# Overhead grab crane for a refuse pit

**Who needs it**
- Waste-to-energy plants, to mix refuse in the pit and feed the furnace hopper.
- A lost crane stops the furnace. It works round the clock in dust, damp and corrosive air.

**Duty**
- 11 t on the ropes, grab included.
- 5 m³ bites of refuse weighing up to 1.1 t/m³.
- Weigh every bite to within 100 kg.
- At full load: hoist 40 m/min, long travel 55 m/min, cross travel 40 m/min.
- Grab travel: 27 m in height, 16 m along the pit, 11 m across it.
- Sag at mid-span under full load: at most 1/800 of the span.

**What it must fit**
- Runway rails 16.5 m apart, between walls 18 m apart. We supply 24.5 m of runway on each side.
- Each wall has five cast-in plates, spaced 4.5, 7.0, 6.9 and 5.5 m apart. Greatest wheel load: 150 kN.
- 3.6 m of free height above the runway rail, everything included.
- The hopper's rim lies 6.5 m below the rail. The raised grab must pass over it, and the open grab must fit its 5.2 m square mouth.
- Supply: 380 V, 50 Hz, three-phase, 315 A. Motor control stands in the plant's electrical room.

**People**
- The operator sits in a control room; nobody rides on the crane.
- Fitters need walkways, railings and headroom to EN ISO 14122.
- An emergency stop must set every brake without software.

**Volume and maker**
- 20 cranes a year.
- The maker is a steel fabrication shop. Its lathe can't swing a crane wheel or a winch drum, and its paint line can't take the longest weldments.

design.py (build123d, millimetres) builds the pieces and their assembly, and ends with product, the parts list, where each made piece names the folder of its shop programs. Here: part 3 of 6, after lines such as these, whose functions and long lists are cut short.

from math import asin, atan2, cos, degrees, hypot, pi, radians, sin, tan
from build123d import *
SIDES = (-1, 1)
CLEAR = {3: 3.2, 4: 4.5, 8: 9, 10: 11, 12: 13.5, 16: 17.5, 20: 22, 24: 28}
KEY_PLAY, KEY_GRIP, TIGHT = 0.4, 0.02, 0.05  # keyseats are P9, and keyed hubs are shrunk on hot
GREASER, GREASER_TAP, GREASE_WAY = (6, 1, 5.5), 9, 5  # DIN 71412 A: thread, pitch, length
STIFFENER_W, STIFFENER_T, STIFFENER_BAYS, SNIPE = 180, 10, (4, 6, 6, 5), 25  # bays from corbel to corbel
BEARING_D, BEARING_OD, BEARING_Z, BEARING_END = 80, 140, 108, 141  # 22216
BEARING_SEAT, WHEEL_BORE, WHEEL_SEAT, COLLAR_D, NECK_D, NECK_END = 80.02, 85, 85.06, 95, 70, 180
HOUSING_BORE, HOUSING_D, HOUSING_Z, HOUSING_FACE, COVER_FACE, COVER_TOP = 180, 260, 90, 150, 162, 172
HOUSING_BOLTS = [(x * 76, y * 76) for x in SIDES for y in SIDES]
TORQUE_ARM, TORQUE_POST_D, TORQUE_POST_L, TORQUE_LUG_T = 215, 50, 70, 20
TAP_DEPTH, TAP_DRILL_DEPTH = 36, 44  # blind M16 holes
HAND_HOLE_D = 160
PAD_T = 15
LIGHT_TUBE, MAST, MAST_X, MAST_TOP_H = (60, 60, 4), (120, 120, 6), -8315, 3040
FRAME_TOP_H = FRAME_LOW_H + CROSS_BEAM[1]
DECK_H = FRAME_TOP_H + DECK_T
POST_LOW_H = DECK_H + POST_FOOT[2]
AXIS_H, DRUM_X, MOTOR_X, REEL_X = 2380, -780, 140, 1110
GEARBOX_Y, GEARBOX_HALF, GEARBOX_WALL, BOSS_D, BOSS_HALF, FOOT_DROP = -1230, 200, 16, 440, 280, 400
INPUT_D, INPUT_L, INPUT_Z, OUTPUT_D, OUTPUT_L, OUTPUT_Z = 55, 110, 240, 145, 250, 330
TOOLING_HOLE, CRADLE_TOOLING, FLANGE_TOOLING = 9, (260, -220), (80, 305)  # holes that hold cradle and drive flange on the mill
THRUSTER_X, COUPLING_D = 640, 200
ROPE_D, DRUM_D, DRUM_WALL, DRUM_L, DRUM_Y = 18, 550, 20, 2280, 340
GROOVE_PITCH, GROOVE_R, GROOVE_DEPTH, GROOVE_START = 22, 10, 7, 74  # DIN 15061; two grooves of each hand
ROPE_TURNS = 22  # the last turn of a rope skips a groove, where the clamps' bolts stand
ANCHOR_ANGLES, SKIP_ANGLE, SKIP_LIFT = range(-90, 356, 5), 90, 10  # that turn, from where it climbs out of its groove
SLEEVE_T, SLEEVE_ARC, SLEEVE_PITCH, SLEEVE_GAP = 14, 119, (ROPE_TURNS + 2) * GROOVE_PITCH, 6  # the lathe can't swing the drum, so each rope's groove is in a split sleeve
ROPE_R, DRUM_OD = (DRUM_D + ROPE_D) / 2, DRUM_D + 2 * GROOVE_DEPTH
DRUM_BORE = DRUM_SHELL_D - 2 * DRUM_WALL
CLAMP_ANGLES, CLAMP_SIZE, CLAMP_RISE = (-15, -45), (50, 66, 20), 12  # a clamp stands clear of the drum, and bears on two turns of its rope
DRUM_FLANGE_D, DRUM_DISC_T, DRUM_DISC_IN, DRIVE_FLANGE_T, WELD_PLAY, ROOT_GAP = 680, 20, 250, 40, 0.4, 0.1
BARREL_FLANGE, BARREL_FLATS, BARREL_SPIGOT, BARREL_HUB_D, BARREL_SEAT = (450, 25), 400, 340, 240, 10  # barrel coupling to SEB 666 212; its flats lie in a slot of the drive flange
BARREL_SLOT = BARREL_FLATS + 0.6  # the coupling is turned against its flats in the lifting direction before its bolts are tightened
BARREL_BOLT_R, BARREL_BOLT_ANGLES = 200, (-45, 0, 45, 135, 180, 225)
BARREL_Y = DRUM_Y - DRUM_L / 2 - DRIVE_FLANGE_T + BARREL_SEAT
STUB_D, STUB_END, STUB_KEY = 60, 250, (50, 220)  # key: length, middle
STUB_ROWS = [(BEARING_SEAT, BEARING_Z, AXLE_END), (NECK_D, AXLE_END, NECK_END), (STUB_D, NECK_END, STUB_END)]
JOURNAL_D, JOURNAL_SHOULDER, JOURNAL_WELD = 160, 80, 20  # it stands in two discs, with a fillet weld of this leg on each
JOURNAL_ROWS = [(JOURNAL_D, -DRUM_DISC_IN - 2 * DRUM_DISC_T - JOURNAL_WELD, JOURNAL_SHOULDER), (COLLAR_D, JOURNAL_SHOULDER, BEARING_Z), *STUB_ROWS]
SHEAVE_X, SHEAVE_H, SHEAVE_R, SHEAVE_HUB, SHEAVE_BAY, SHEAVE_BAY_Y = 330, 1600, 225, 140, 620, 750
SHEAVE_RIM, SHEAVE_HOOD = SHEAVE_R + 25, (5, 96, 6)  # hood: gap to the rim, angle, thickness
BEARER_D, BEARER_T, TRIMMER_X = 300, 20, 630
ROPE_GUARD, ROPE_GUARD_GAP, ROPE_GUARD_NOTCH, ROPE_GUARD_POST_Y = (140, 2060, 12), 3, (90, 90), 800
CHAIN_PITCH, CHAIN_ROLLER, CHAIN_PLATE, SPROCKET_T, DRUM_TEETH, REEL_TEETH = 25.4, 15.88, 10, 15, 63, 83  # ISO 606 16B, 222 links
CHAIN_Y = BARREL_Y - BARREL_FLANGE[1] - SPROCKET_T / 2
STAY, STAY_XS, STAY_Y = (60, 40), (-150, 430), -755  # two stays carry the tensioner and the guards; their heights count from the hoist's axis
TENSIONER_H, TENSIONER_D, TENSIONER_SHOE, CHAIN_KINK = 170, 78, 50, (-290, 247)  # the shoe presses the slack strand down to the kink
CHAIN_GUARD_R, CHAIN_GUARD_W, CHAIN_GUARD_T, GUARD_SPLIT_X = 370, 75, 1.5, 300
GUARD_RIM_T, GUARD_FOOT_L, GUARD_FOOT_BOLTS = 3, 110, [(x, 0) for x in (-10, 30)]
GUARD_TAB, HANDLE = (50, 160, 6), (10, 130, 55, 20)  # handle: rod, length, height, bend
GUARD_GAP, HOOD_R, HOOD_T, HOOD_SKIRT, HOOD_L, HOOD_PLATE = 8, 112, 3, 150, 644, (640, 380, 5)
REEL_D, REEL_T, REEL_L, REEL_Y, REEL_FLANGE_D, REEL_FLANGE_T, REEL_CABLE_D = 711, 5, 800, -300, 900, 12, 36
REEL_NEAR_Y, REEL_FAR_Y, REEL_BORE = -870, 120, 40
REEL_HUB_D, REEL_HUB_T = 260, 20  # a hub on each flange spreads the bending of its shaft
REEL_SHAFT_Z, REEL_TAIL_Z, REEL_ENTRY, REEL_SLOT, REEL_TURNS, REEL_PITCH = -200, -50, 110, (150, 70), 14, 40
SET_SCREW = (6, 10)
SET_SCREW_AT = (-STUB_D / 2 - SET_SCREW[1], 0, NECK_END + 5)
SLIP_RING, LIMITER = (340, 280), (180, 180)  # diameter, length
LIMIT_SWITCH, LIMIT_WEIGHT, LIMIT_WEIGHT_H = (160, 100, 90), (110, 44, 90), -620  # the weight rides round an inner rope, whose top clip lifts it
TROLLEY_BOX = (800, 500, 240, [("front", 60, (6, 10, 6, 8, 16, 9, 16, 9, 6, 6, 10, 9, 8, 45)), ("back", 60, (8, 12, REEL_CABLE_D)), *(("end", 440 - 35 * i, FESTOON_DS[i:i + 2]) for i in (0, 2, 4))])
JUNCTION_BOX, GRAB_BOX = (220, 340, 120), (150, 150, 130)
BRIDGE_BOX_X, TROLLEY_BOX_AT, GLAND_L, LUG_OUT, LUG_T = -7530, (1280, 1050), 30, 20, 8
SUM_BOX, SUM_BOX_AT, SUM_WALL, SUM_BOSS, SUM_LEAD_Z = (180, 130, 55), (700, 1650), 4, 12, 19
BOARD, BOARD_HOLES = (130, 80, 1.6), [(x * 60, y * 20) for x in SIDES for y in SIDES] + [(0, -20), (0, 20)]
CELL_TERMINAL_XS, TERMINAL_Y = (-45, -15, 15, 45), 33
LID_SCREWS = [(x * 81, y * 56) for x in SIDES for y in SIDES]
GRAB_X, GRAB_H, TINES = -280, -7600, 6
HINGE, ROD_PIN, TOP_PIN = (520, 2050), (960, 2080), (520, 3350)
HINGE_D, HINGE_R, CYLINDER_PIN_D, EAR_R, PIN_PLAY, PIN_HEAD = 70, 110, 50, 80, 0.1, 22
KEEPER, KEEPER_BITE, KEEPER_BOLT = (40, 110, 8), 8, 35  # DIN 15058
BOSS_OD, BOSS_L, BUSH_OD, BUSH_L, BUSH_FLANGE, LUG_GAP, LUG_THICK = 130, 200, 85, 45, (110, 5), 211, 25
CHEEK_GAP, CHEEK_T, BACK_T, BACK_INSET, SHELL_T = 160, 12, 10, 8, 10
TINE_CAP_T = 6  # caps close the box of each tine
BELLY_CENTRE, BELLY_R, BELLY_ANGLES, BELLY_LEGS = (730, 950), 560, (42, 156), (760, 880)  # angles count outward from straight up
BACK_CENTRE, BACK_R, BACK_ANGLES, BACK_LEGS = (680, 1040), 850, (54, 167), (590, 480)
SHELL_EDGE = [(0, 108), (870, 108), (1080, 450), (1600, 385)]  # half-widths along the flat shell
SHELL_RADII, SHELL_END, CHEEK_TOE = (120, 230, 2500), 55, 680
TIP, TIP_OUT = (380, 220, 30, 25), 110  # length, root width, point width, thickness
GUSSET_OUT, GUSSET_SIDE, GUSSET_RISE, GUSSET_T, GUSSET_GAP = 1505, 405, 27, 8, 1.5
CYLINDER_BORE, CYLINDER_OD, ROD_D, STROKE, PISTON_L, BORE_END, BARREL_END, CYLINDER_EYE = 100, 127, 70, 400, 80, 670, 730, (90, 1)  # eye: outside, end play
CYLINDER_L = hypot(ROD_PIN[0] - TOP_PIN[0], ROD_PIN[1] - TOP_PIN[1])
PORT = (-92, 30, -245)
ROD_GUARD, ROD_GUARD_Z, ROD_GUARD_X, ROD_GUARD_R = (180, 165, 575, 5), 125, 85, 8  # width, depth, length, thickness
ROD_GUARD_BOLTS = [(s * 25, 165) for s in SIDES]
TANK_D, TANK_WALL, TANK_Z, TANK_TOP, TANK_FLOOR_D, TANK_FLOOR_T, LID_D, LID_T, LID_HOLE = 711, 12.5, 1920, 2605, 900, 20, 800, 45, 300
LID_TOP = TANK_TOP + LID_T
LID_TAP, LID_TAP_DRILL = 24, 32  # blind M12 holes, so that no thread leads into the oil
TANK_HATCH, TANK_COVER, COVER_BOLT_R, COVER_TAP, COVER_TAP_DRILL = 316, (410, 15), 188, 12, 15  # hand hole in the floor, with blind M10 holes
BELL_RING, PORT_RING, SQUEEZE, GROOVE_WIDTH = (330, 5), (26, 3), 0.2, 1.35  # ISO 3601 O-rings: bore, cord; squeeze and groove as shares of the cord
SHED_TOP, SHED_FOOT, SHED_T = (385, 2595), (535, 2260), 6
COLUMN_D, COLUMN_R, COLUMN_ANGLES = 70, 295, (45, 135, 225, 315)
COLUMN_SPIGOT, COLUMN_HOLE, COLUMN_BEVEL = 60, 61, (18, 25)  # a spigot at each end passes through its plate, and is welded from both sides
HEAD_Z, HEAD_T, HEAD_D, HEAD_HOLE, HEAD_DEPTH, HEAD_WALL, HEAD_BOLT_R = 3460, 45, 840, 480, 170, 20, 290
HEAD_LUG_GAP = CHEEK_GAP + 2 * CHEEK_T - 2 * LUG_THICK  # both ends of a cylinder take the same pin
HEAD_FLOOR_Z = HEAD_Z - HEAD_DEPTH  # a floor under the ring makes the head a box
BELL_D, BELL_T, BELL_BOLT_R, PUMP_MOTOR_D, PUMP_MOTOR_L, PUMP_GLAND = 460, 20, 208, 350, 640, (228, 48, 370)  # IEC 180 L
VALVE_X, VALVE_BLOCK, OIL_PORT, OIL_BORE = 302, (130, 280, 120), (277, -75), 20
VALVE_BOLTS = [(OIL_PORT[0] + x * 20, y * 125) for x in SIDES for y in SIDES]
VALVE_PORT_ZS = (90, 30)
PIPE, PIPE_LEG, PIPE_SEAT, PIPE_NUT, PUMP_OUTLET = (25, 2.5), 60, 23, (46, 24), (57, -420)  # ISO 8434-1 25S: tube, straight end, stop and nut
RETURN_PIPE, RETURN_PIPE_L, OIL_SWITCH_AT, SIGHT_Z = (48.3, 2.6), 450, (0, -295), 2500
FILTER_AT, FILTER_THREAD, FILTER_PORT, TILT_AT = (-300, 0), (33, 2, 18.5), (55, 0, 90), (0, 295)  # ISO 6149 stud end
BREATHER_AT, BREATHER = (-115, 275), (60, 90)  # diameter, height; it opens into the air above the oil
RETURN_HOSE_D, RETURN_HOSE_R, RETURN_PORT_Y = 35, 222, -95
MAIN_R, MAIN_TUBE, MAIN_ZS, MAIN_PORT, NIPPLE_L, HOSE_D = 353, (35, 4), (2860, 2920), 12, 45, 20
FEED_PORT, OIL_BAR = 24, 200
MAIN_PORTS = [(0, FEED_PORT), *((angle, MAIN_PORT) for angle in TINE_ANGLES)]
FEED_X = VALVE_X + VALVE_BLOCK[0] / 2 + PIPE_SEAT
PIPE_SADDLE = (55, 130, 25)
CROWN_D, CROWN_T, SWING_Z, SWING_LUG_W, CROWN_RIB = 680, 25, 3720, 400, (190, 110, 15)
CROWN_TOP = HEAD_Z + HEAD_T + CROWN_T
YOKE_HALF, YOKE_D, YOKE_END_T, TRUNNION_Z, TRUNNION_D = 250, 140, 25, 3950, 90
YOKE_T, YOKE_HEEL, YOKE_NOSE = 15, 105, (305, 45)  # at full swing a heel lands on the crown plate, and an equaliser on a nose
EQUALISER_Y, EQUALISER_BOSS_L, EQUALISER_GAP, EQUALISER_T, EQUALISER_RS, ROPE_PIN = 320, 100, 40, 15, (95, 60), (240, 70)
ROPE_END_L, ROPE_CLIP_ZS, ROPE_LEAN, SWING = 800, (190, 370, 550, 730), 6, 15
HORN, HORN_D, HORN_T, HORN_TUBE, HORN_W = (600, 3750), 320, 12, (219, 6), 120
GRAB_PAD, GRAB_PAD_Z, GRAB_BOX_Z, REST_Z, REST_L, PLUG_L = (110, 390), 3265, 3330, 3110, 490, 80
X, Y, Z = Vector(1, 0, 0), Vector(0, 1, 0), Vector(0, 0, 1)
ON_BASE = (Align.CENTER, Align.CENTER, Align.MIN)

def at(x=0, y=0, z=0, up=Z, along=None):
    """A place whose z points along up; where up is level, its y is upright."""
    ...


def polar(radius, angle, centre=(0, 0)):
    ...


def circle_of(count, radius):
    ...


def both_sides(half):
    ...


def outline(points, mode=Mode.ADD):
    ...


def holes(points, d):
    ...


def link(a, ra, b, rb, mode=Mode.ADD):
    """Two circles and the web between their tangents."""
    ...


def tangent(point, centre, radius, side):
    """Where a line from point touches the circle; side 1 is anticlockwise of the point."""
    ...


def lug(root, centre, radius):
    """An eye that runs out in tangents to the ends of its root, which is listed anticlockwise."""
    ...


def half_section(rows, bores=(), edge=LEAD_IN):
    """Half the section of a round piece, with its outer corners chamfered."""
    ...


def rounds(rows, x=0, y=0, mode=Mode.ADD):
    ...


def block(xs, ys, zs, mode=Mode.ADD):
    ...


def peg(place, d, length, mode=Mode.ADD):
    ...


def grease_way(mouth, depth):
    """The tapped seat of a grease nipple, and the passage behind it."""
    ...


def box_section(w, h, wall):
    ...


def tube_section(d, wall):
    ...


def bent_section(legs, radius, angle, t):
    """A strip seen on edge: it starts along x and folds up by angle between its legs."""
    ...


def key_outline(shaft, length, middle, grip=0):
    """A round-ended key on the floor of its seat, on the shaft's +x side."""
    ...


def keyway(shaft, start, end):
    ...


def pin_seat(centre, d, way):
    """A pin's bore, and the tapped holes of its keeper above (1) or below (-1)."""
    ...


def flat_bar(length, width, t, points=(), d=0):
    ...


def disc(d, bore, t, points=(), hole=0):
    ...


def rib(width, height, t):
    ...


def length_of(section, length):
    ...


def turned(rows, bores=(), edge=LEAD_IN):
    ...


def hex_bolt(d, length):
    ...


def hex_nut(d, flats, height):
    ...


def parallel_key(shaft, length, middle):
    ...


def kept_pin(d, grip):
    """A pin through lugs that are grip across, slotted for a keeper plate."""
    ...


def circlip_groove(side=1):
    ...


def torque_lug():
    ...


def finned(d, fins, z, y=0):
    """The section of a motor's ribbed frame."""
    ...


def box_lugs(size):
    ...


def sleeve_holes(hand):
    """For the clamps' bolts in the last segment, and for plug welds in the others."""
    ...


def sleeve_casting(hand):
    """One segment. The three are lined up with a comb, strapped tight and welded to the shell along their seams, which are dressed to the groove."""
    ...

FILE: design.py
def groove_sleeve(hand):
    casting = sleeve_casting(hand)
    with BuildPart() as sleeve:
        add(casting)
        with Locations(*sleeve_holes(hand)):
            Hole(CLEAR[16] / 2, 2 * SLEEVE_T)
    return sleeve.part


def make_right_groove_sleeve():
    return groove_sleeve(1)


def make_left_groove_sleeve():
    return groove_sleeve(-1)


def anchor_turn(hand):
    """The end of a rope: it passes under the clamps, crosses into the next groove, and passes under them again."""
    points = []
    for angle in ANCHOR_ANGLES:
        across = pi * min(max(angle / SKIP_ANGLE, 0), 1)
        points.append((*polar(ROPE_R + SKIP_LIFT * sin(across) ** 2, angle), hand * GROOVE_PITCH * (angle / 360 + sin(across / 2) ** 2)))
    with BuildPart() as rope:
        with BuildLine():
            path = Spline(*points)
        with BuildSketch(Plane(path @ 0, z_dir=path % 0)):
            Circle(ROPE_D / 2)
        sweep(path=path)
    return rope.part


def make_right_anchor_turn():
    return anchor_turn(1)


def make_left_anchor_turn():
    return anchor_turn(-1)


def make_rope_clamp():
    long, wide, t = CLAMP_SIZE
    with BuildPart() as clamp:
        block((-long / 2, long / 2), (-wide / 2, wide / 2), (CLAMP_RISE, CLAMP_RISE + t))
        for s in SIDES:
            peg(at(-long / 2, s * GROOVE_PITCH, ROPE_D - GROOVE_R, X), 2 * GROOVE_R, long, Mode.SUBTRACT)
        Hole(CLEAR[16] / 2)
    return clamp.part


def make_rope_guard():
    """It keeps slack ropes in their grooves; its notches let the clamps pass."""
    wide, long, t = ROPE_GUARD
    with BuildPart() as guard:
        with BuildSketch():
            Rectangle(wide, long, align=(Align.MAX, Align.CENTER))
            with Locations(*((0, s * (GROOVE_START + ROPE_TURNS * GROOVE_PITCH)) for s in SIDES)):
                RectangleRounded(*ROPE_GUARD_NOTCH, t, mode=Mode.SUBTRACT)
        extrude(amount=t)
    return guard.part


def make_rope_guard_post():
    return length_of(box_section(*LIGHT_TUBE), AXIS_H - POST_LOW_H - ROPE_GUARD[2] / 2)


def barrel_bolts():
    return [polar(BARREL_BOLT_R, angle) for angle in BARREL_BOLT_ANGLES]


def make_drum_hub():
    """The inner half of the barrel coupling, from its flange's seat; its crowned barrels carry the drum and let it tilt and slide."""
    start = GEARBOX_Y + OUTPUT_Z - BARREL_Y
    with BuildPart() as hub:
        revolve(half_section([(BARREL_HUB_D, start, -20), (280, -20, 20), (BARREL_HUB_D, 20, start + OUTPUT_L)], [(OUTPUT_D, start, start + OUTPUT_L)]), Axis.Z)
        with PolarLocations(140, 16):
            Cylinder(14, 36)
        keyway(OUTPUT_D, start, start + OUTPUT_L)
    return hub.part


def make_drum_coupling():
    d, t = BARREL_FLANGE
    with BuildPart() as housing:
        revolve(half_section([(BARREL_SPIGOT - 0.1, -2 * t, -t), (d, -t, 0), (BARREL_SPIGOT - 0.1, 0, 2 * t)], [(BARREL_HUB_D + 0.2, -2 * t, -t), (284, -t, t), (BARREL_HUB_D + 0.2, t, 2 * t)]), Axis.Z)
        with PolarLocations(140, 16):
            Cylinder(14.05, 2 * t, mode=Mode.SUBTRACT)
        Box(2 * d, BARREL_FLATS - 0.1, d, mode=Mode.INTERSECT)
        with Locations(*barrel_bolts()):
            Hole(CLEAR[20] / 2)
    return housing.part


def stub_shaft(rows, bores=(), keyed=False):
    with BuildPart() as shaft:
        revolve(half_section(rows, bores), Axis.Z)
        circlip_groove()
        if keyed:
            extrude(key_outline(STUB_D, *STUB_KEY, KEY_GRIP), amount=STUB_D, mode=Mode.SUBTRACT)
    return shaft.part


def make_drum_journal():
    return stub_shaft(JOURNAL_ROWS, keyed=True)


def make_limiter_key():
    return parallel_key(STUB_D, *STUB_KEY)


def flange_tooling():
    x, y = FLANGE_TOOLING
    return both_sides([(x, -y), (x, y)])


def make_drum_drive_flange():
    with BuildPart() as flange:
        add(disc(DRUM_FLANGE_D, BARREL_SPIGOT, DRIVE_FLANGE_T, barrel_bolts(), 20))
        with Locations(*flange_tooling()):
            Hole(TOOLING_HOLE / 2)
        with Locations((0, 0, DRIVE_FLANGE_T - BARREL_SEAT)):
            Box(2 * DRUM_FLANGE_D, BARREL_SLOT, BARREL_SEAT, align=ON_BASE, mode=Mode.SUBTRACT)
    return flange.part


def make_drum_tail_flange():
    return disc(DRUM_FLANGE_D, JOURNAL_D + WELD_PLAY, DRUM_DISC_T, circle_of(2, DRUM_D / 3), SNIPE)


def make_drum_tail_disc():
    """It is dressed to suit the shell's bore as rolled."""
    return disc(DRUM_BORE - WELD_PLAY, JOURNAL_D + WELD_PLAY, DRUM_DISC_T, circle_of(2, DRUM_D / 3), SNIPE)


def make_rope_sheave():
    """Its hub is greased through a nipple, and ends in two wipers that keep the pin clean."""
    with BuildPart() as sheave:
        with BuildSketch(Plane.XZ):
            hub = [(HINGE_D / 2, SHEAVE_HUB / 2), (48, SHEAVE_HUB / 2), (48, SHEAVE_HUB / 2 - 8), (70, SHEAVE_HUB / 2 - 8), (75, 10)]
            half = [*hub, (SHEAVE_R - 40, 10), (SHEAVE_R + 10, 30), (SHEAVE_RIM, 30), (SHEAVE_RIM, 22), (SHEAVE_R - 4, 8)]
            outline([*half, *((r, -z) for r, z in reversed(half))])
            holes([(SHEAVE_R, 0)], ROPE_D + 1)
        revolve(axis=Axis.Z)
        peg(at(60, 0, SHEAVE_HUB / 3, X), GREASER_TAP, 25)
    return sheave.part


def make_sheave_hood():
    """It spans the sheave's whole slide, so close to the rim that a slack rope stays in its groove."""
    gap, angle, t = SHEAVE_HOOD
    with BuildPart() as hood:
        extrude(bent_section((SNIPE, SNIPE), SHEAVE_RIM + gap, angle, t), amount=SHEAVE_BAY / 2, both=True)
    return hood.part


def make_sheave_pin():
    return kept_pin(HINGE_D, SHEAVE_BAY + 2 * BEARER_T)


def pitch_radius(teeth):
    return CHAIN_PITCH / 2 / sin(pi / teeth)


def sprocket(teeth, bore, bolts, hole):
    radius, seat = pitch_radius(teeth), CHAIN_ROLLER / 2 + 0.2
    with BuildSketch() as gap:
        link((0, 0), seat, (10, 0), seat + 4)
    with BuildPart() as wheel:
        with BuildSketch():
            Circle(radius + 7)
            with PolarLocations(radius, teeth):
                add(gap.sketch, mode=Mode.SUBTRACT)
            holes([(0, 0)], bore + WELD_PLAY)
            holes(bolts, hole)
        extrude(amount=SPROCKET_T)
    return wheel.part


def make_drum_sprocket():
    return sprocket(DRUM_TEETH, BARREL_SPIGOT, barrel_bolts(), CLEAR[20])


def make_reel_sprocket():
    return sprocket(REEL_TEETH, COLLAR_D, HOUSING_BOLTS, CLEAR[16])


def make_sprocket_hub():
    return disc(HOUSING_D, COLLAR_D + WELD_PLAY, DRUM_DISC_T, HOUSING_BOLTS, 16)


def chain_loop(out, mode=Mode.ADD):
    """All that lies inside the chain's pitch line, or inside a line that runs out beyond it."""
    small, large, far = pitch_radius(DRUM_TEETH) + out, pitch_radius(REEL_TEETH) + out, (REEL_X - DRUM_X, 0)
    kink, lean = (CHAIN_KINK[0] - DRUM_X, CHAIN_KINK[1] + out), -90 - degrees(asin((large - small) / far[0]))
    outline([polar(small, lean), polar(large, lean, far), tangent(kink, far, large, -1), kink, tangent(kink, (0, 0), small, 1)], mode)
    for centre, radius in (((0, 0), small), (far, large)):
        with Locations(centre):
            Circle(radius, mode=mode)


def make_roller_chain():
    # the links are drawn as one band that straddles the teeth
    with BuildPart() as chain:
        with BuildSketch():
            chain_loop(CHAIN_PLATE)
            chain_loop(-CHAIN_PLATE, Mode.SUBTRACT)
        extrude(amount=SPROCKET_T / 2 + 8, both=True)
        with BuildSketch():
            chain_loop(7.1)
        extrude(amount=SPROCKET_T / 2 + 1, both=True, mode=Mode.SUBTRACT)
    return chain.part


def make_chain_tensioner():
    """From its seat on the stay: rubber spring, arm and shoe. It is wound up about its one bolt, and can take up two links."""
    shoe, reach = (CHAIN_KINK[0] - STAY_XS[0], CHAIN_KINK[1] + CHAIN_PLATE + TENSIONER_SHOE + ROOT_GAP - TENSIONER_H), STAY_Y - STAY[1] / 2 - CHAIN_Y
    with BuildPart() as tensioner:  # arm and body are drawn as one
        rounds([(TENSIONER_D, 0, reach - 28)])
        with BuildSketch(Plane.XY.offset(reach - 28)):
            link((0, 0), TENSIONER_D / 2, shoe, 25)
        extrude(amount=10)
        rounds([(2 * TENSIONER_SHOE, reach - 18, reach + 18)], *shoe)
        rounds([(20, 0, TAP_DEPTH)], mode=Mode.SUBTRACT)
    return tensioner.part


def make_guard_stay():
    with BuildPart() as stay:
        with BuildSketch(Plane.XY.offset(DECK_H - AXIS_H)):
            Rectangle(*STAY)
        extrude(amount=AXIS_H - DECK_H + CHAIN_GUARD_R)
        for h, d in ((TENSIONER_H, CLEAR[20]), (0, 12)):
            peg(at(0, STAY[1] / 2, h, -Y), d, STAY[1], Mode.SUBTRACT)
        rounds([(12, CHAIN_GUARD_R - LID_TAP, CHAIN_GUARD_R), (10.2, CHAIN_GUARD_R - LID_TAP_DRILL, CHAIN_GUARD_R)], mode=Mode.SUBTRACT)
    return stay.part


def guard_side(shaft_x, slots):
    """A side of the guard's half over one sprocket. Its slots, each (x, height, diameter), open downward."""
    with BuildPart() as side:
        with BuildSketch() as shape:
            end = shaft_x + CHAIN_GUARD_R * (1 if shaft_x > GUARD_SPLIT_X else -1)
            with Locations(((end + GUARD_SPLIT_X) / 2, 0)):
                Rectangle(abs(end - GUARD_SPLIT_X), 2 * CHAIN_GUARD_R)
            fillet(shape.vertices().sort_by_distance((end, CHAIN_GUARD_R, 0))[0], CHAIN_GUARD_R)
            for x, h, d in slots:
                with Locations((x, h - CHAIN_GUARD_R)):
                    SlotCenterToCenter(2 * CHAIN_GUARD_R, d + 2 * GUARD_GAP, rotation=90, mode=Mode.SUBTRACT)
        extrude(amount=CHAIN_GUARD_T)
    return side.part


def make_chain_guard_side():
    return guard_side(REEL_X, [(REEL_X, 0, COLLAR_D)])


def make_guard_gearbox_side():
    return guard_side(DRUM_X, [(DRUM_X, 0, BARREL_HUB_D), (MOTOR_X, 0, COUPLING_D)])


def make_guard_drum_side():
    return guard_side(DRUM_X, [(DRUM_X, 0, DRUM_FLANGE_D), (STAY_XS[0], TENSIONER_H, TENSIONER_D), (MOTOR_X, 0, COUPLING_D)])


def guard_rim_legs(shaft_x):
    return AXIS_H - DECK_H - PAD_T, abs(GUARD_SPLIT_X - shaft_x)


def guard_rim(shaft_x):
    with BuildPart() as rim:
        extrude(bent_section(guard_rim_legs(shaft_x), CHAIN_GUARD_R - GUARD_RIM_T, 90, GUARD_RIM_T), amount=CHAIN_GUARD_W / 2, both=True)
    return rim.part


def make_chain_guard_rim():
    return guard_rim(REEL_X)


def make_guard_drum_rim():
    return guard_rim(DRUM_X)


def make_guard_tab():
    return flat_bar(*GUARD_TAB, [(0, (GUARD_TAB[1] - STAY[1]) / 2)], CLEAR[12])


def make_guard_handle():
    d, long, high, radius = HANDLE
    with BuildPart() as handle:
        with BuildLine(Plane.XZ) as path:
            FilletPolyline((-long / 2, 0), (-long / 2, high), (long / 2, high), (long / 2, 0), radius=radius)
        with BuildSketch(Plane((-long / 2, 0, 0))):
            Circle(d / 2)
        sweep(path=path.wire())
    return handle.part


def make_chain_guard_foot():
    return flat_bar(GUARD_FOOT_L, CHAIN_GUARD_W, LUG_T, GUARD_FOOT_BOLTS, CLEAR[12])


def make_chain_guard_pad():
    return flat_bar(GUARD_FOOT_L + PAD_T, CHAIN_GUARD_W + PAD_T, PAD_T, GUARD_FOOT_BOLTS, 12)


def make_coupling_hood():
    """It reaches from the chain guard over the motor's bearing cap."""
    with BuildPart() as hood:
        extrude(bent_section((HOOD_SKIRT, HOOD_SKIRT), HOOD_R, 180, HOOD_T), amount=HOOD_L / 2, both=True)
    return hood.part


def make_hood_plate():
    """It carries the hood between the stays, and has a slot for the hand."""
    wide, high, t = HOOD_PLATE
    with BuildPart() as plate:
        with BuildSketch():
            outline(both_sides([(HOOD_SKIRT, -HOOD_SKIRT), (wide / 2, -STAY[0]), (wide / 2, STAY[0]), (HOOD_R, high - HOOD_SKIRT)]))
            holes([(x - MOTOR_X, 0) for x in STAY_XS], CLEAR[12])
            with Locations((0, -HOOD_SKIRT)):
                SlotCenterToCenter(2 * HOOD_SKIRT, 2 * (HOOD_R + HOOD_T) + WELD_PLAY, rotation=90, mode=Mode.SUBTRACT)
            with Locations((0, high - HOOD_SKIRT - 45)):
                SlotOverall(HANDLE[1], 40, mode=Mode.SUBTRACT)
        extrude(amount=t)
    return plate.part


def make_reel_barrel():
    with BuildPart() as barrel:
        extrude(tube_section(REEL_D, REEL_T), amount=REEL_L)
        for r in (REEL_D / 2 - 4 * REEL_T, REEL_D / 2 + REEL_T):  # the cable's slot, whose ends stand square to the plate
            with BuildSketch(Plane((-r, 0, REEL_ENTRY), x_dir=Y, z_dir=X)):
                SlotOverall(2 * r * tan(REEL_SLOT[0] / (REEL_D - REEL_T)), REEL_SLOT[1])
        loft(mode=Mode.SUBTRACT)
    return barrel.part


def make_reel_flange():
    return disc(REEL_FLANGE_D, COLLAR_D + WELD_PLAY, REEL_FLANGE_T)


def make_reel_hub():
    return disc(REEL_HUB_D, COLLAR_D + WELD_PLAY, REEL_HUB_T)


def make_reel_shaft():
    return stub_shaft([(COLLAR_D, REEL_SHAFT_Z, BEARING_Z), *STUB_ROWS], [(REEL_BORE, REEL_SHAFT_Z, STUB_END)])


def make_reel_tail_shaft():
    return stub_shaft([(COLLAR_D, REEL_TAIL_Z, BEARING_Z), STUB_ROWS[0]])


def shaft_unit(d, length):
    """The case of a unit that rides on a shaft's end and is held by a torque lug."""
    start, end = NECK_END + 10, NECK_END + length
    with BuildPart() as case:
        revolve(half_section([(d - 20, start, end - 40), (d, end - 40, end), (d / 3, end, end + 20)], edge=8), Axis.Z)
        extrude(torque_lug(), amount=TORQUE_LUG_T)
        peg(at(z=end - 90, up=X), 50, d / 2 + 20)
        rounds([(80.1, start, start + 20), (d - 50, start + 20, end - 20)], mode=Mode.SUBTRACT)
    return case.part


def shaft_unit_rotor(d, length, rings, keyed=False):
    start, end = NECK_END + 30.1, NECK_END + length - 20.1
    with BuildPart() as rotor:
        rounds([(80, NECK_END, end)])
        rounds([(d / 2, z, z + 12) for z in (start + i * (end - start - 12) / (rings - 1) for i in range(rings))])
        rounds([(STUB_D + 0.05, NECK_END, STUB_END + 2)], mode=Mode.SUBTRACT)
        peg(at(z=SET_SCREW_AT[2], up=-X), SET_SCREW[0], STUB_D, Mode.SUBTRACT)
        if keyed:
            keyway(STUB_D, NECK_END, STUB_END)
    return rotor.part


def make_slip_ring_case():
    return shaft_unit(*SLIP_RING)


def make_slip_ring_rotor():
    return shaft_unit_rotor(*SLIP_RING, 12)


def make_height_limiter():
    return shaft_unit(*LIMITER)


def make_height_limiter_cams():
    return shaft_unit_rotor(*LIMITER, 5, keyed=True)


def make_top_limit_switch():
    """It hangs under the deck, so its z points down. The weight holds its sprung lever down and its contacts closed."""
    long, wide, high = LIMIT_SWITCH
    with BuildPart() as switch:
        Box(JUNCTION_BOX[0] + 4 * LUG_OUT, 50, LUG_T, align=ON_BASE)
        with Locations(*((x, 0) for x in box_lugs(JUNCTION_BOX))):
            Hole(CLEAR[12] / 2)
        Box(long, wide, high, align=ON_BASE)
        block((-long / 2, LIMIT_WEIGHT[0] / 2), (-12, 12), (high, high + 12))  # lever
    return switch.part


def make_limit_weight():
    d, bore, high = LIMIT_WEIGHT
    low = FRAME_TOP_H - PAD_T - LIMIT_WEIGHT_H
    with BuildPart() as weight:  # its wire is drawn stiff, though it swings with the rope
        revolve(half_section([(d, low - high, low)], [(bore, low - high, low)], 5), Axis.Z)
        rounds([(4, LIMIT_SWITCH[2] + 12, low - high)], (d + bore) / 4)
    return weight.part


def make_beacon():
    with BuildPart() as beacon:
        with BuildSketch(Plane.XZ):
            outline([(0, 0), (50, 0), (50, 60), (80, 120), (80, 330), (45, 460), (25, 590), (0, 600)])
        revolve(axis=Axis.Z)
        with BuildSketch():
            SlotOverall(JUNCTION_BOX[0] + 4 * LUG_OUT, 60)
            holes([(x, 0) for x in box_lugs(JUNCTION_BOX)], CLEAR[12])
        extrude(amount=LUG_T)
    return beacon.part


def make_cabinet_pad():
    return flat_bar(TROLLEY_BOX[0] + 6 * LUG_OUT, TROLLEY_BOX[2], PAD_T, [(x, 0) for x in box_lugs(TROLLEY_BOX)], 12)


def sum_glands():
    """Where the four load cell leads and the outgoing lead pass the wall of the summing box: x, and the side."""
    return [*((x, -1) for x in CELL_TERMINAL_XS), (0, 1)]


def make_summing_box():
    wide, deep, high = SUM_BOX
    with BuildPart() as box:
        with BuildSketch():
            Rectangle(JUNCTION_BOX[0] + 4 * LUG_OUT, 50)
            holes([(x, 0) for x in box_lugs(JUNCTION_BOX)], CLEAR[12])
        extrude(amount=LUG_T)
        Box(wide, deep, high, align=ON_BASE)
        with BuildSketch(Plane.XY.offset(SUM_WALL)):
            Rectangle(wide - 2 * SUM_WALL, deep - 2 * SUM_WALL)
            with Locations(*LID_SCREWS):
                Rectangle(14, 14, mode=Mode.SUBTRACT)
        extrude(amount=high, mode=Mode.SUBTRACT)
        for x, y in BOARD_HOLES:
            rounds([(7, SUM_WALL, SUM_BOSS)], x, y)
            rounds([(3, SUM_WALL, SUM_BOSS)], x, y, Mode.SUBTRACT)
        for x, y in LID_SCREWS:
            rounds([(4, high - 12, high)], x, y, Mode.SUBTRACT)
        for x, s in sum_glands():
            place = at(x, s * (deep / 2 - SUM_WALL), SUM_LEAD_Z, Y * s)
            peg(place, 18, 22)
            peg(place, 7, 22, Mode.SUBTRACT)
    return box.part


def make_summing_box_lid():
    return flat_bar(*SUM_BOX[:2], SUM_WALL, LID_SCREWS, CLEAR[4])


def make_summing_board():
    return flat_bar(*BOARD, BOARD_HOLES, CLEAR[3])


# ---------------------------------------------------------------- grab: tines and cylinders


def on_curve(centre, radius, angle, run=0):
    """A point of a tine's arc, or one that lies run further along its tangent, toward the tip."""
    return polar(run, -angle, polar(radius, 90 - angle, centre))


def make_tine_cheek():
    belly = BELLY_R + SHELL_T + ROOT_GAP
    (a0, a1), (b0, b1) = BELLY_ANGLES, BACK_ANGLES
    with BuildPart() as cheek:
        with BuildSketch():
            with BuildLine():
                inner = ThreePointArc(*(on_curve(BELLY_CENTRE, belly, a) for a in (a0, 90, a1)))
                outer = ThreePointArc(*(on_curve(BACK_CENTRE, BACK_R, b) for b in (b0, 90, b1)))
                Polyline(inner @ 1, on_curve(BELLY_CENTRE, belly, a1, CHEEK_TOE), on_curve(BACK_CENTRE, BACK_R, b1, BACK_LEGS[1]), outer @ 1)
                Polyline(inner @ 0, on_curve(BELLY_CENTRE, belly, a0, -BELLY_LEGS[0] - HINGE_R), HINGE, on_curve(BACK_CENTRE, BACK_R, b0, -BACK_LEGS[0] - HINGE_R), outer @ 0)
            make_face()
            link(HINGE, HINGE_R, ROD_PIN, EAR_R)
            holes([HINGE], BOSS_OD + WELD_PLAY)
            pin_seat(ROD_PIN, CYLINDER_PIN_D, -1)
        extrude(amount=CHEEK_T)
    return cheek.part


def make_tine_back():
    with BuildPart() as back:
        extrude(bent_section(BACK_LEGS, BACK_R - BACK_INSET - BACK_T, BACK_ANGLES[1] - BACK_ANGLES[0], BACK_T), amount=CHEEK_GAP / 2, both=True)
    return back.part


def shell_arc():
    return radians(BELLY_ANGLES[1] - BELLY_ANGLES[0]) * (BELLY_R + SHELL_T / 2)

def shell_blank():
    """The shell before it is rolled: a narrow neck, round shoulders and a long point."""
    with BuildSketch() as blank:
        half = [*SHELL_EDGE, (sum(BELLY_LEGS) + shell_arc(), SHELL_END)]
        outline([*half, *((s, -w) for s, w in reversed(half))])
        for (s, _), radius in zip(SHELL_EDGE[1:], SHELL_RADII):
            fillet(blank.vertices().filter_by_position(Axis.X, s - 1, s + 1), radius)
    return blank.sketch


def shell_station(s):
    """The plane across the rolled shell, s along its middle surface."""
    radius = BELLY_R + SHELL_T / 2
    rolled = min(max(s - BELLY_LEGS[0], 0), shell_arc())
    angle = degrees(rolled / radius)
    x, z = polar(s - BELLY_LEGS[0] - rolled, angle, polar(radius, angle - 90, (BELLY_LEGS[0], BELLY_R + SHELL_T)))
    return Plane((x, 0, z), x_dir=Y, z_dir=(cos(radians(angle)), 0, sin(radians(angle))))


def make_tine_shell():
    edges = shell_blank().edges().filter_by(lambda e: e.center().Y > 1).sort_by(Axis.X)
    with BuildPart() as shell:
        for edge in edges:
            stations = sorted((edge @ (i / 12) for i in range(13)), key=lambda p: p.X)
            loft([Face.make_rect(2 * p.Y, 2 * SHELL_T, shell_station(p.X)) for p in stations])
        extrude(bent_section(BELLY_LEGS, BELLY_R, BELLY_ANGLES[1] - BELLY_ANGLES[0], SHELL_T), amount=BELLY_R, both=True, mode=Mode.INTERSECT)
    return shell.part


def make_tine_tip():
    length, root, point, t = TIP
    with BuildPart() as tip:
        with BuildSketch():
            outline([(0, -root / 2), (length, -point / 2), (length, point / 2), (0, root / 2)])
        extrude(amount=t)
    return tip.part


def cap_ends(toe):
    """Where a cap meets the shell and the back, in the order that puts the outside of the box on its left."""
    shell = on_curve(BELLY_CENTRE, BELLY_R + SHELL_T + ROOT_GAP, BELLY_ANGLES[toe], CHEEK_TOE - 2 * TINE_CAP_T if toe else -BELLY_LEGS[0])
    back = on_curve(BACK_CENTRE, BACK_R - BACK_INSET - BACK_T - ROOT_GAP, BACK_ANGLES[toe], BACK_LEGS[1] if toe else -BACK_LEGS[0])
    return [Vector(r, 0, z) for r, z in ((back, shell) if toe else (shell, back))]


def tine_cap(toe, vents=()):
    start, end = cap_ends(toe)
    return flat_bar((end - start).length, CHEEK_GAP, TINE_CAP_T, vents, TINE_CAP_T)


def make_tine_top_cap():
    return tine_cap(False, [(0, 0)])  # its vent is welded shut last


def make_tine_toe_cap():
    return tine_cap(True)


def gusset_corners():
    """Where the pyramid between cheek and shell meets both: on the cheek, on the shell, and its apex."""
    side, belly = CHEEK_GAP / 2 + CHEEK_T, BELLY_R + SHELL_T + GUSSET_GAP
    r, z = on_curve(BELLY_CENTRE, belly, 90 - GUSSET_RISE)
    return Vector(GUSSET_OUT, side, BELLY_CENTRE[1]), Vector(BELLY_CENTRE[0] + belly, GUSSET_SIDE, BELLY_CENTRE[1]), Vector(r, side, z)


def gusset_plane():
    a, b, c = gusset_corners()
    return Plane(a, x_dir=b - a, z_dir=(b - a).cross(c - a))


def make_tine_gusset():
    a, b, _ = gusset_corners()
    with BuildPart() as gusset:
        with BuildSketch():
            outline([(a.X, a.Y), (b.X - GUSSET_GAP, b.Y), (b.X - GUSSET_GAP, a.Y)])
        extrude(amount=GUSSET_T)
    return gusset.part


def make_gusset_roof():
    plane = gusset_plane()
    r, z = on_curve(BELLY_CENTRE, BELLY_R + SHELL_T + GUSSET_GAP, 90 - GUSSET_RISE / 2)
    middle = Axis((r, 0, z), Y).intersect(plane)
    a, b, c, m = (tuple(plane.to_local_coords(p))[:2] for p in (*gusset_corners(), middle))
    with BuildPart() as roof:
        with BuildSketch():
            with BuildLine():
                Polyline(c, a, b)
                ThreePointArc(b, m, c)
            make_face()
        extrude(amount=GUSSET_T)
    return roof.part


def boss_greaser():
    return at(y=BOSS_OD / 2, up=Y)


def pivot_boss(length):
    """The room between its two bushes holds the grease."""
    with BuildPart() as boss:
        revolve(half_section([(BOSS_OD, -length / 2, length / 2)], [(BUSH_OD, -length / 2, length / 2)]), Axis.Z)
        grease_way(boss_greaser(), BOSS_OD / 4)
    return boss.part


def make_hinge_boss():
    return pivot_boss(BOSS_L)


def make_flanged_bush():
    d, t = BUSH_FLANGE
    return turned([(BUSH_OD + 2 * TIGHT, -BUSH_L, 0), (d, 0, t)], [(HINGE_D + 0.05, -BUSH_L, t)])


def make_hinge_pin():
    return kept_pin(HINGE_D, LUG_GAP + 2 * LUG_THICK)


def make_cylinder_pin():
    return kept_pin(CYLINDER_PIN_D, CHEEK_GAP + 2 * CHEEK_T)


def make_keeper_plate():
    return flat_bar(*KEEPER, [(0, s * KEEPER_BOLT) for s in SIDES], CLEAR[12])


def cylinder_eye(gap):
    d, play = CYLINDER_EYE
    wide = gap - play
    peg(at(y=-wide / 2, up=Y), d, wide)
    peg(at(y=-wide / 2, up=Y), CYLINDER_PIN_D, wide, Mode.SUBTRACT)


def make_cylinder_barrel():
    x, y, z = PORT
    with BuildPart() as barrel:
        revolve(half_section([(CYLINDER_OD + 10, -BARREL_END, -BORE_END), (CYLINDER_OD, -BORE_END, -65), (75, -65, -20)], edge=4), Axis.Z)
        cylinder_eye(HEAD_LUG_GAP)
        block((x - 18, -50), (-y - 18, y + 18), (z + 25, z + 105))  # port block with the check valve
        for s in SIDES:
            rounds([(24, z, z + 25)], x, s * y)
        rounds([(16, 10 - BORE_END, z + 25)], x + 14)  # pipe to the rod side
        block((x, -55), (-14, 14), (2 - BORE_END, 30 - BORE_END))
        rounds([(CYLINDER_BORE, -BORE_END, STROKE + PISTON_L - BORE_END), (ROD_D + 0.1, -BARREL_END, -BORE_END)], mode=Mode.SUBTRACT)
    return barrel.part


def make_cylinder_rod():
    piston, z = CYLINDER_L - BORE_END, ROD_GUARD_BOLTS[0][1]
    with BuildPart() as rod:
        rounds([(ROD_D, 20, piston), (CYLINDER_BORE - 0.1, piston, piston + PISTON_L)])
        cylinder_eye(CHEEK_GAP)
        block((-45, ROD_GUARD_X), (-48, 48), (z - 30, z + 30))
        for y, z in ROD_GUARD_BOLTS:
            peg(at(ROD_GUARD_X, y, z, -X), 12, 24, Mode.SUBTRACT)
    return rod.part


def rod_guard_legs():
    wide, deep, _, t = ROD_GUARD
    corner = ROD_GUARD_R + t
    return deep - corner, wide - 2 * corner, deep - corner


def make_rod_guard():
    wide, deep, long, t = ROD_GUARD
    with BuildPart() as guard:
        extrude(bent_section(rod_guard_legs(), ROD_GUARD_R, 90, t), amount=long, dir=Y)
        for across, z in ROD_GUARD_BOLTS:
            peg(at(deep, z - ROD_GUARD_Z, wide / 2 + across, -X), CLEAR[12], t, Mode.SUBTRACT)
    return guard.part


# ---------------------------------------------------------------- grab: body, power unit and hanger


def on_tank(side):
    """How far out a lug that stands side off the middle meets the tank."""
    return ((TANK_D / 2) ** 2 - side**2) ** 0.5


def make_tank_floor():
    with BuildPart() as floor:
        add(disc(TANK_FLOOR_D, TANK_HATCH, TANK_FLOOR_T))
        for x, y in circle_of(12, COVER_BOLT_R):
            rounds([(10, 0, COVER_TAP), (8.5, 0, COVER_TAP_DRILL)], x, y, Mode.SUBTRACT)
    return floor.part


def make_tank_cover():
    """Through it the pump's pipe is coupled and the tank is cleaned."""
    d, t = TANK_COVER
    with BuildPart() as cover:
        add(disc(d, 20, t, circle_of(12, COVER_BOLT_R), CLEAR[10]))
        ring_groove(*BELL_RING)
    return cover.part


def sight_glass_at():
    return at(0, TANK_D / 2, SIGHT_Z - TANK_Z, Y)


def make_tank_shell():
    with BuildPart() as shell:
        extrude(tube_section(TANK_D, TANK_WALL), amount=TANK_TOP - TANK_Z)
        peg(sight_glass_at() * OVER, FILTER_THREAD[0], 2 * TANK_WALL, Mode.SUBTRACT)
    return shell.part


def lid_threads():
    return [*circle_of(4, BELL_BOLT_R), TILT_AT, *VALVE_BOLTS]


def column_spots():
    return [polar(COLUMN_R, angle) for angle in COLUMN_ANGLES]


def oil_port(mouth):
    """The tapped port of a stud coupling; the mouth's z points out."""
    d, pitch, _ = FILTER_THREAD
    for bore, depth in ((d, LID_TAP), (d - pitch, LID_TAP_DRILL)):
        peg(mouth * OVER, bore, depth, Mode.SUBTRACT)


def make_tank_lid():
    with BuildPart() as lid:
        with BuildSketch():
            Circle(LID_D / 2)
            holes([(0, 0)], LID_HOLE)
            holes([OIL_PORT], OIL_BORE)
            holes([FILTER_AT, OIL_SWITCH_AT, BREATHER_AT], FILTER_THREAD[0])
            holes(column_spots(), COLUMN_HOLE)
        extrude(amount=LID_T)
        oil_port(at(*OIL_PORT, up=-Z))
        for x, y in lid_threads():
            rounds([(12, LID_T - LID_TAP, LID_T), (10.2, LID_T - LID_TAP_DRILL, LID_T)], x, y, Mode.SUBTRACT)
    return lid.part


def make_hinge_lug():
    root = on_tank(LUG_GAP / 2)
    with BuildPart() as plate:
        with BuildSketch():
            lug([(LID_D / 2, TANK_TOP), (root, TANK_TOP), (root, TANK_Z), (TANK_FLOOR_D / 2, TANK_Z)], HINGE, HINGE_R)
            pin_seat(HINGE, HINGE_D, 1)
        extrude(amount=LUG_THICK)
    return plate.part


def make_shed_plate():
    """It closes the gap between the lugs of two tines, so that waste slides off."""
    half = pi / TINES
    top, foot = ((r * sin(half) - LUG_GAP / 2 - LUG_THICK) / cos(half) for r, _ in (SHED_TOP, SHED_FOOT))
    with BuildPart() as plate:
        with BuildSketch():
            outline(both_sides([(foot, 0), (top, hypot(SHED_TOP[0] - SHED_FOOT[0], SHED_TOP[1] - SHED_FOOT[1]))]))
        extrude(amount=SHED_T)
    return plate.part


def make_grab_column():
    length, r, (bevel, deep) = HEAD_Z - LID_TOP, COLUMN_SPIGOT / 2, COLUMN_BEVEL
    end = [(0, -LID_T), (r - bevel, -LID_T), (r, deep - LID_T), (r, 0), (COLUMN_D / 2, 0)]
    with BuildPart() as column:
        with BuildSketch(Plane.XZ):
            outline([*end, *((x, length - z) for x, z in reversed(end))])
        revolve(axis=Axis.Z)
    return column.part


def make_head_ring():
    return length_of(tube_section(TANK_D, HEAD_WALL), HEAD_DEPTH - HEAD_T)


def make_head_floor():
    """It takes the outward pull of the lugs' feet; the columns pass through it."""
    return disc(TANK_D, HEAD_HOLE, HEAD_T, column_spots(), COLUMN_D + WELD_PLAY)


def make_head_plate():
    with BuildPart() as plate:
        add(disc(HEAD_D, HEAD_HOLE, HEAD_T, circle_of(8, HEAD_BOLT_R), 20))
        with Locations(*column_spots()):
            Hole(COLUMN_HOLE / 2)
    return plate.part


def make_head_lug():
    root = on_tank(HEAD_LUG_GAP / 2)
    with BuildPart() as plate:
        with BuildSketch():
            lug([(HEAD_D / 2, HEAD_Z), (root, HEAD_Z), (root, HEAD_FLOOR_Z)], TOP_PIN, EAR_R)
            pin_seat(TOP_PIN, CYLINDER_PIN_D, 1)
        extrude(amount=LUG_THICK)
    return plate.part


def make_ring_main():
    d, wall = MAIN_TUBE
    with BuildPart() as ring:
        Torus(MAIN_R, d / 2, rotation=(0, 0, 180))
        Torus(MAIN_R, d / 2 - wall, rotation=(0, 0, 180), mode=Mode.SUBTRACT)
        for angle, port in MAIN_PORTS:
            peg(Rot(0, 0, angle) * at(MAIN_R, up=X), port, d, Mode.SUBTRACT)
    return ring.part


def make_hose_nipple():
    start, seat = MAIN_TUBE[0] / 2 - MAIN_TUBE[1] - 2, MAIN_TUBE[0] / 2
    return turned([(MAIN_PORT, start, seat), (22, seat, NIPPLE_L)], [(9, start, NIPPLE_L)], 0)


def pipe_socket(start, seat):
    """The passage of a coupling, and the nut that drives its cutting ring into the pipe."""
    with Locations((0, 0, seat)):
        add(hex_nut(PIPE[0], *PIPE_NUT))
    rounds([(OIL_BORE, start, seat)], mode=Mode.SUBTRACT)


def make_feed_nipple():
    start, seat = MAIN_TUBE[0] / 2 - 2 * MAIN_TUBE[1], MAIN_TUBE[0] / 2
    with BuildPart() as nipple:
        rounds([(FEED_PORT, start, seat), (32, seat, FEED_X - MAIN_R)])
        pipe_socket(start, FEED_X - MAIN_R)
    return nipple.part


def make_stud_coupling():
    d, _, length = FILTER_THREAD
    with BuildPart() as coupling:
        rounds([(d, -length, 0), (36, 0, PIPE_SEAT)])
        add(hex_nut(d, 41, 12))
        pipe_socket(-length, PIPE_SEAT)
    return coupling.part


def u_pipe(radius, back):
    """It runs up z, turns over toward x, and comes back."""
    with BuildPart() as pipe:
        with BuildLine(Plane.XZ) as path:
            Line((0, 0), (0, PIPE_LEG))
            CenterArc((radius, PIPE_LEG), radius, 180, -180)
            Line((2 * radius, PIPE_LEG), (2 * radius, PIPE_LEG - back))
        sweep(tube_section(*PIPE), path.wire())
    return pipe.part


def pressure_pipe_bend():
    return (OIL_PORT[0] - PUMP_OUTLET[0]) / 2, PIPE_LEG - PUMP_OUTLET[1] - LID_T


def feed_pipe_bend(i):
    return (MAIN_ZS[i] - LID_TOP - VALVE_PORT_ZS[i]) / 2, PIPE_LEG


def make_pressure_pipe():
    return u_pipe(*pressure_pipe_bend())


def make_lower_feed_pipe():
    return u_pipe(*feed_pipe_bend(0))


def make_upper_feed_pipe():
    return u_pipe(*feed_pipe_bend(1))


def make_return_pipe():
    """It leads the returning oil under the surface."""
    return length_of(tube_section(*RETURN_PIPE), RETURN_PIPE_L)


def make_pipe_saddle():
    wide, high, t = PIPE_SADDLE
    reach = MAIN_R - COLUMN_R - COLUMN_D / 2
    with BuildPart() as saddle:
        with BuildSketch():
            Rectangle(wide, high, align=(Align.MIN, Align.CENTER))
            with Locations(*((0, z - sum(MAIN_ZS) / 2) for z in MAIN_ZS)):
                SlotCenterToCenter(2 * reach, MAIN_TUBE[0] + 0.2, mode=Mode.SUBTRACT)
        extrude(amount=t)
    return saddle.part


def o_ring(bore, cord):
    with BuildPart() as ring:
        Torus((bore + cord) / 2, cord / 2)
    return ring.part


def make_bell_ring():
    return o_ring(*BELL_RING)


def make_port_ring():
    return o_ring(*PORT_RING)


def ring_groove(bore, cord, x=0, y=0):
    extrude(Pos(x, y) * tube_section(bore + 2 * cord, cord * GROOVE_WIDTH), amount=cord * (1 - SQUEEZE), mode=Mode.SUBTRACT)


def make_pump_motor():
    """It stands on the bell housing's flange, which closes the tank."""
    top = BELL_T + PUMP_MOTOR_L
    with BuildPart() as motor:
        extrude(finned(PUMP_MOTOR_D, 24, 80), amount=top - 230)
        rounds([(LID_HOLE - 4, -20, 0), (220, -160, -20), (BELL_D, 0, BELL_T), (PUMP_MOTOR_D, BELL_T, 40), (260, 40, 80), (PUMP_MOTOR_D + 6, top - 150, top)])
        block((140, 205), (-70, 70), (330, 470))
        peg(at(*PUMP_GLAND, -X), 40, GLAND_L)
        rounds([(55.1, -160, top - 20), (182, 119.9, 480.1), (150, -150, -10)], mode=Mode.SUBTRACT)
        for x, y in circle_of(4, BELL_BOLT_R):
            rounds([(CLEAR[12], 0, BELL_T)], x, y, Mode.SUBTRACT)
        ring_groove(*BELL_RING)
    return motor.part


def make_pump_rotor():
    return turned([(110, -340, -220), (32, -220, -130), (105, -130, -30), (55, -30, 120), (180, 120, 480), (55, 480, 600)])


def pump_outlet():
    return at(PUMP_OUTLET[0], OIL_PORT[1], PUMP_OUTLET[1], -Z)


def valve_ports():
    return [at(VALVE_BLOCK[0] / 2, 0, z, X) for z in VALVE_PORT_ZS]


def make_piston_pump():
    with BuildPart() as pump:
        rounds([(55.1, -160, -150), (200, -180, -160), (170, -360, -180), (50, -580, -420), (110, -690, -580)])  # flange, case, suction pipe, strainer
        block((-90, 90), (-100, 100), (PUMP_OUTLET[1], -360))
        oil_port(pump_outlet())
        rounds([(32.1, -220, -150), (112, -341, -219)], mode=Mode.SUBTRACT)
    return pump.part


def make_valve_block():
    """The pump's oil enters from below, inside an O-ring between the four screws."""
    deep, wide, high = VALVE_BLOCK
    inlet = OIL_PORT[0] - VALVE_X, OIL_PORT[1]
    with BuildPart() as valve:
        Box(deep, wide, high, align=ON_BASE)
        with Locations(*((x - VALVE_X, y) for x, y in VALVE_BOLTS)):
            Hole(CLEAR[12] / 2)
        block((-45, 15), (-50, 50), (high, high + 60))  # directional valve
        peg(at(-15, -110, high + 32, Y), 50, 220)  # its two solenoids
        for mouth in valve_ports():
            oil_port(mouth)
        for s in SIDES:
            peg(at(0, s * 80, high / 2, X), 36, deep - 10)  # relief valve, pressure switch
        rounds([(OIL_BORE, 0, high / 2)], *inlet, Mode.SUBTRACT)
        ring_groove(*PORT_RING, *inlet)
    return valve.part


def make_return_filter():
    """The tank is filled, and the element changed, through its cap; the whole filter comes out under the ring mains."""
    with BuildPart() as case:
        revolve(half_section([(FILTER_THREAD[0], -FILTER_THREAD[2], 0), (60, 0, 25), (76, 25, 150), (50, 150, 165)], edge=1.5), Axis.Z)
        peg(at(*FILTER_PORT, -X), RETURN_HOSE_D + 4, FILTER_PORT[0])
    return case.part


def make_tank_breather():
    """It lets the air in and out as the rods draw oil and give it back, and while the tank is filled."""
    (d, _, length), (cap, high) = FILTER_THREAD, BREATHER
    with BuildPart() as breather:
        revolve(half_section([(d, -length, high / 2), (cap, high / 2, high)], edge=1.5), Axis.Z)
        add(hex_nut(d, 41, 12))
        rounds([(OIL_BORE, -length, high - 10)], mode=Mode.SUBTRACT)
        peg(at(-cap / 2, 0, 0.75 * high, X), 10, cap, Mode.SUBTRACT)  # its filter and baffle aren't drawn
    return breather.part


def make_oil_switch():
    d, _, length = FILTER_THREAD
    return turned([(28, -380, -340), (12, -340, -length), (d, -length, 0), (46, 0, 50)])


def make_sight_glass():
    with BuildPart() as glass:
        rounds([(FILTER_THREAD[0], -TANK_WALL, 6)])
        add(hex_nut(28, 41, 10))
    return glass.part


def make_tilt_sensor():
    return turned([(12, -16, 0), (70, 0, 50)])


def make_drain_plug():
    return hex_bolt(20, TANK_COVER[1])


def make_grab_box():
    """Its x points down: there are its two glands, and the plug is on its lid."""
    long, wide, deep = GRAB_BOX
    with BuildPart() as box:
        Box(long + 4 * LUG_OUT, 50, LUG_T, align=ON_BASE)
        with Locations(*((x, 0) for x in box_lugs(GRAB_BOX))):
            Hole(CLEAR[12] / 2)
        Box(long, wide, deep, align=ON_BASE)
        block((3 - long / 2, long / 2 - 3), (3 - wide / 2, wide / 2 - 3), (LUG_T, deep - 3), Mode.SUBTRACT)
        block((-20, 20), (-60, 60), (LUG_T, 55))
        for s in SIDES:
            peg(at(long / 2, s * wide / 3, deep / 2, X), 40, GLAND_L)
        rounds([(80, deep, deep + 50), (60, deep + 50, deep + PLUG_L)])
    return box.part


def make_grab_box_pad():
    return flat_bar(*GRAB_PAD, PAD_T, [(0, GRAB_BOX_Z - GRAB_PAD_Z + z) for z in box_lugs(GRAB_BOX)], 12)


def make_cable_rest():
    return length_of(box_section(*LIGHT_TUBE), REST_L)


def make_horn_cheek():
    foot = HEAD_Z + HEAD_T
    with BuildPart() as cheek:
        with BuildSketch():
            lug([(CROWN_D / 2 + 10, foot), (HEAD_D / 2 + 50, foot)], HORN, HORN_D / 4)
            with Locations(HORN):
                Circle(HORN_D / 2)
            holes([HORN], HORN_T)  # vent
        extrude(amount=HORN_T)
    return cheek.part


def make_horn_barrel():
    return length_of(tube_section(*HORN_TUBE), HORN_W)


def make_crown_plate():
    return disc(CROWN_D, HAND_HOLE_D, CROWN_T, circle_of(8, HEAD_BOLT_R), CLEAR[20])


def make_crown_lug():
    eye = (0, SWING_Z - CROWN_TOP)
    with BuildPart() as plate:
        with BuildSketch():
            lug([(-SWING_LUG_W / 2, 0), (SWING_LUG_W / 2, 0)], eye, HINGE_R)
            pin_seat(eye, HINGE_D, -1)
        extrude(amount=LUG_THICK)
    return plate.part


def make_crown_rib():
    return rib(*CROWN_RIB)


def yoke_stops():
    """The corner of a heel, and the height of a nose, about the swing pin."""
    drop, (x, z), (large, small) = SWING_Z - CROWN_TOP, ROPE_PIN, EQUALISER_RS
    heel = polar(hypot(YOKE_HEEL, drop), degrees(atan2(-drop, YOKE_HEEL)) + SWING)
    edge = atan2(z, x) + asin((large - small) / hypot(x, z)) - radians(SWING)
    return heel, TRUNNION_Z - SWING_Z - large / cos(edge) + CHEEK_GAP / 2 * tan(edge)


def make_yoke_cheek():
    (heel, nose), (reach, deep) = yoke_stops(), YOKE_NOSE
    with BuildPart() as cheek:
        with BuildSketch():
            outline(both_sides([heel, (heel[0], 0), (reach, nose - deep), (reach, nose), (YOKE_HALF, nose), (YOKE_HALF, TRUNNION_Z - SWING_Z + YOKE_D / 2)]))
            holes([(0, 0)], BOSS_OD + WELD_PLAY)
        extrude(amount=YOKE_T)
    return cheek.part


def make_yoke_end():
    return flat_bar(CHEEK_GAP, YOKE_D, YOKE_END_T, [(0, 0)], TRUNNION_D + WELD_PLAY)


def trunnion_seat():
    half = EQUALISER_BOSS_L / 2 + BUSH_FLANGE[1] + 0.5
    return EQUALISER_Y - half, EQUALISER_Y + half
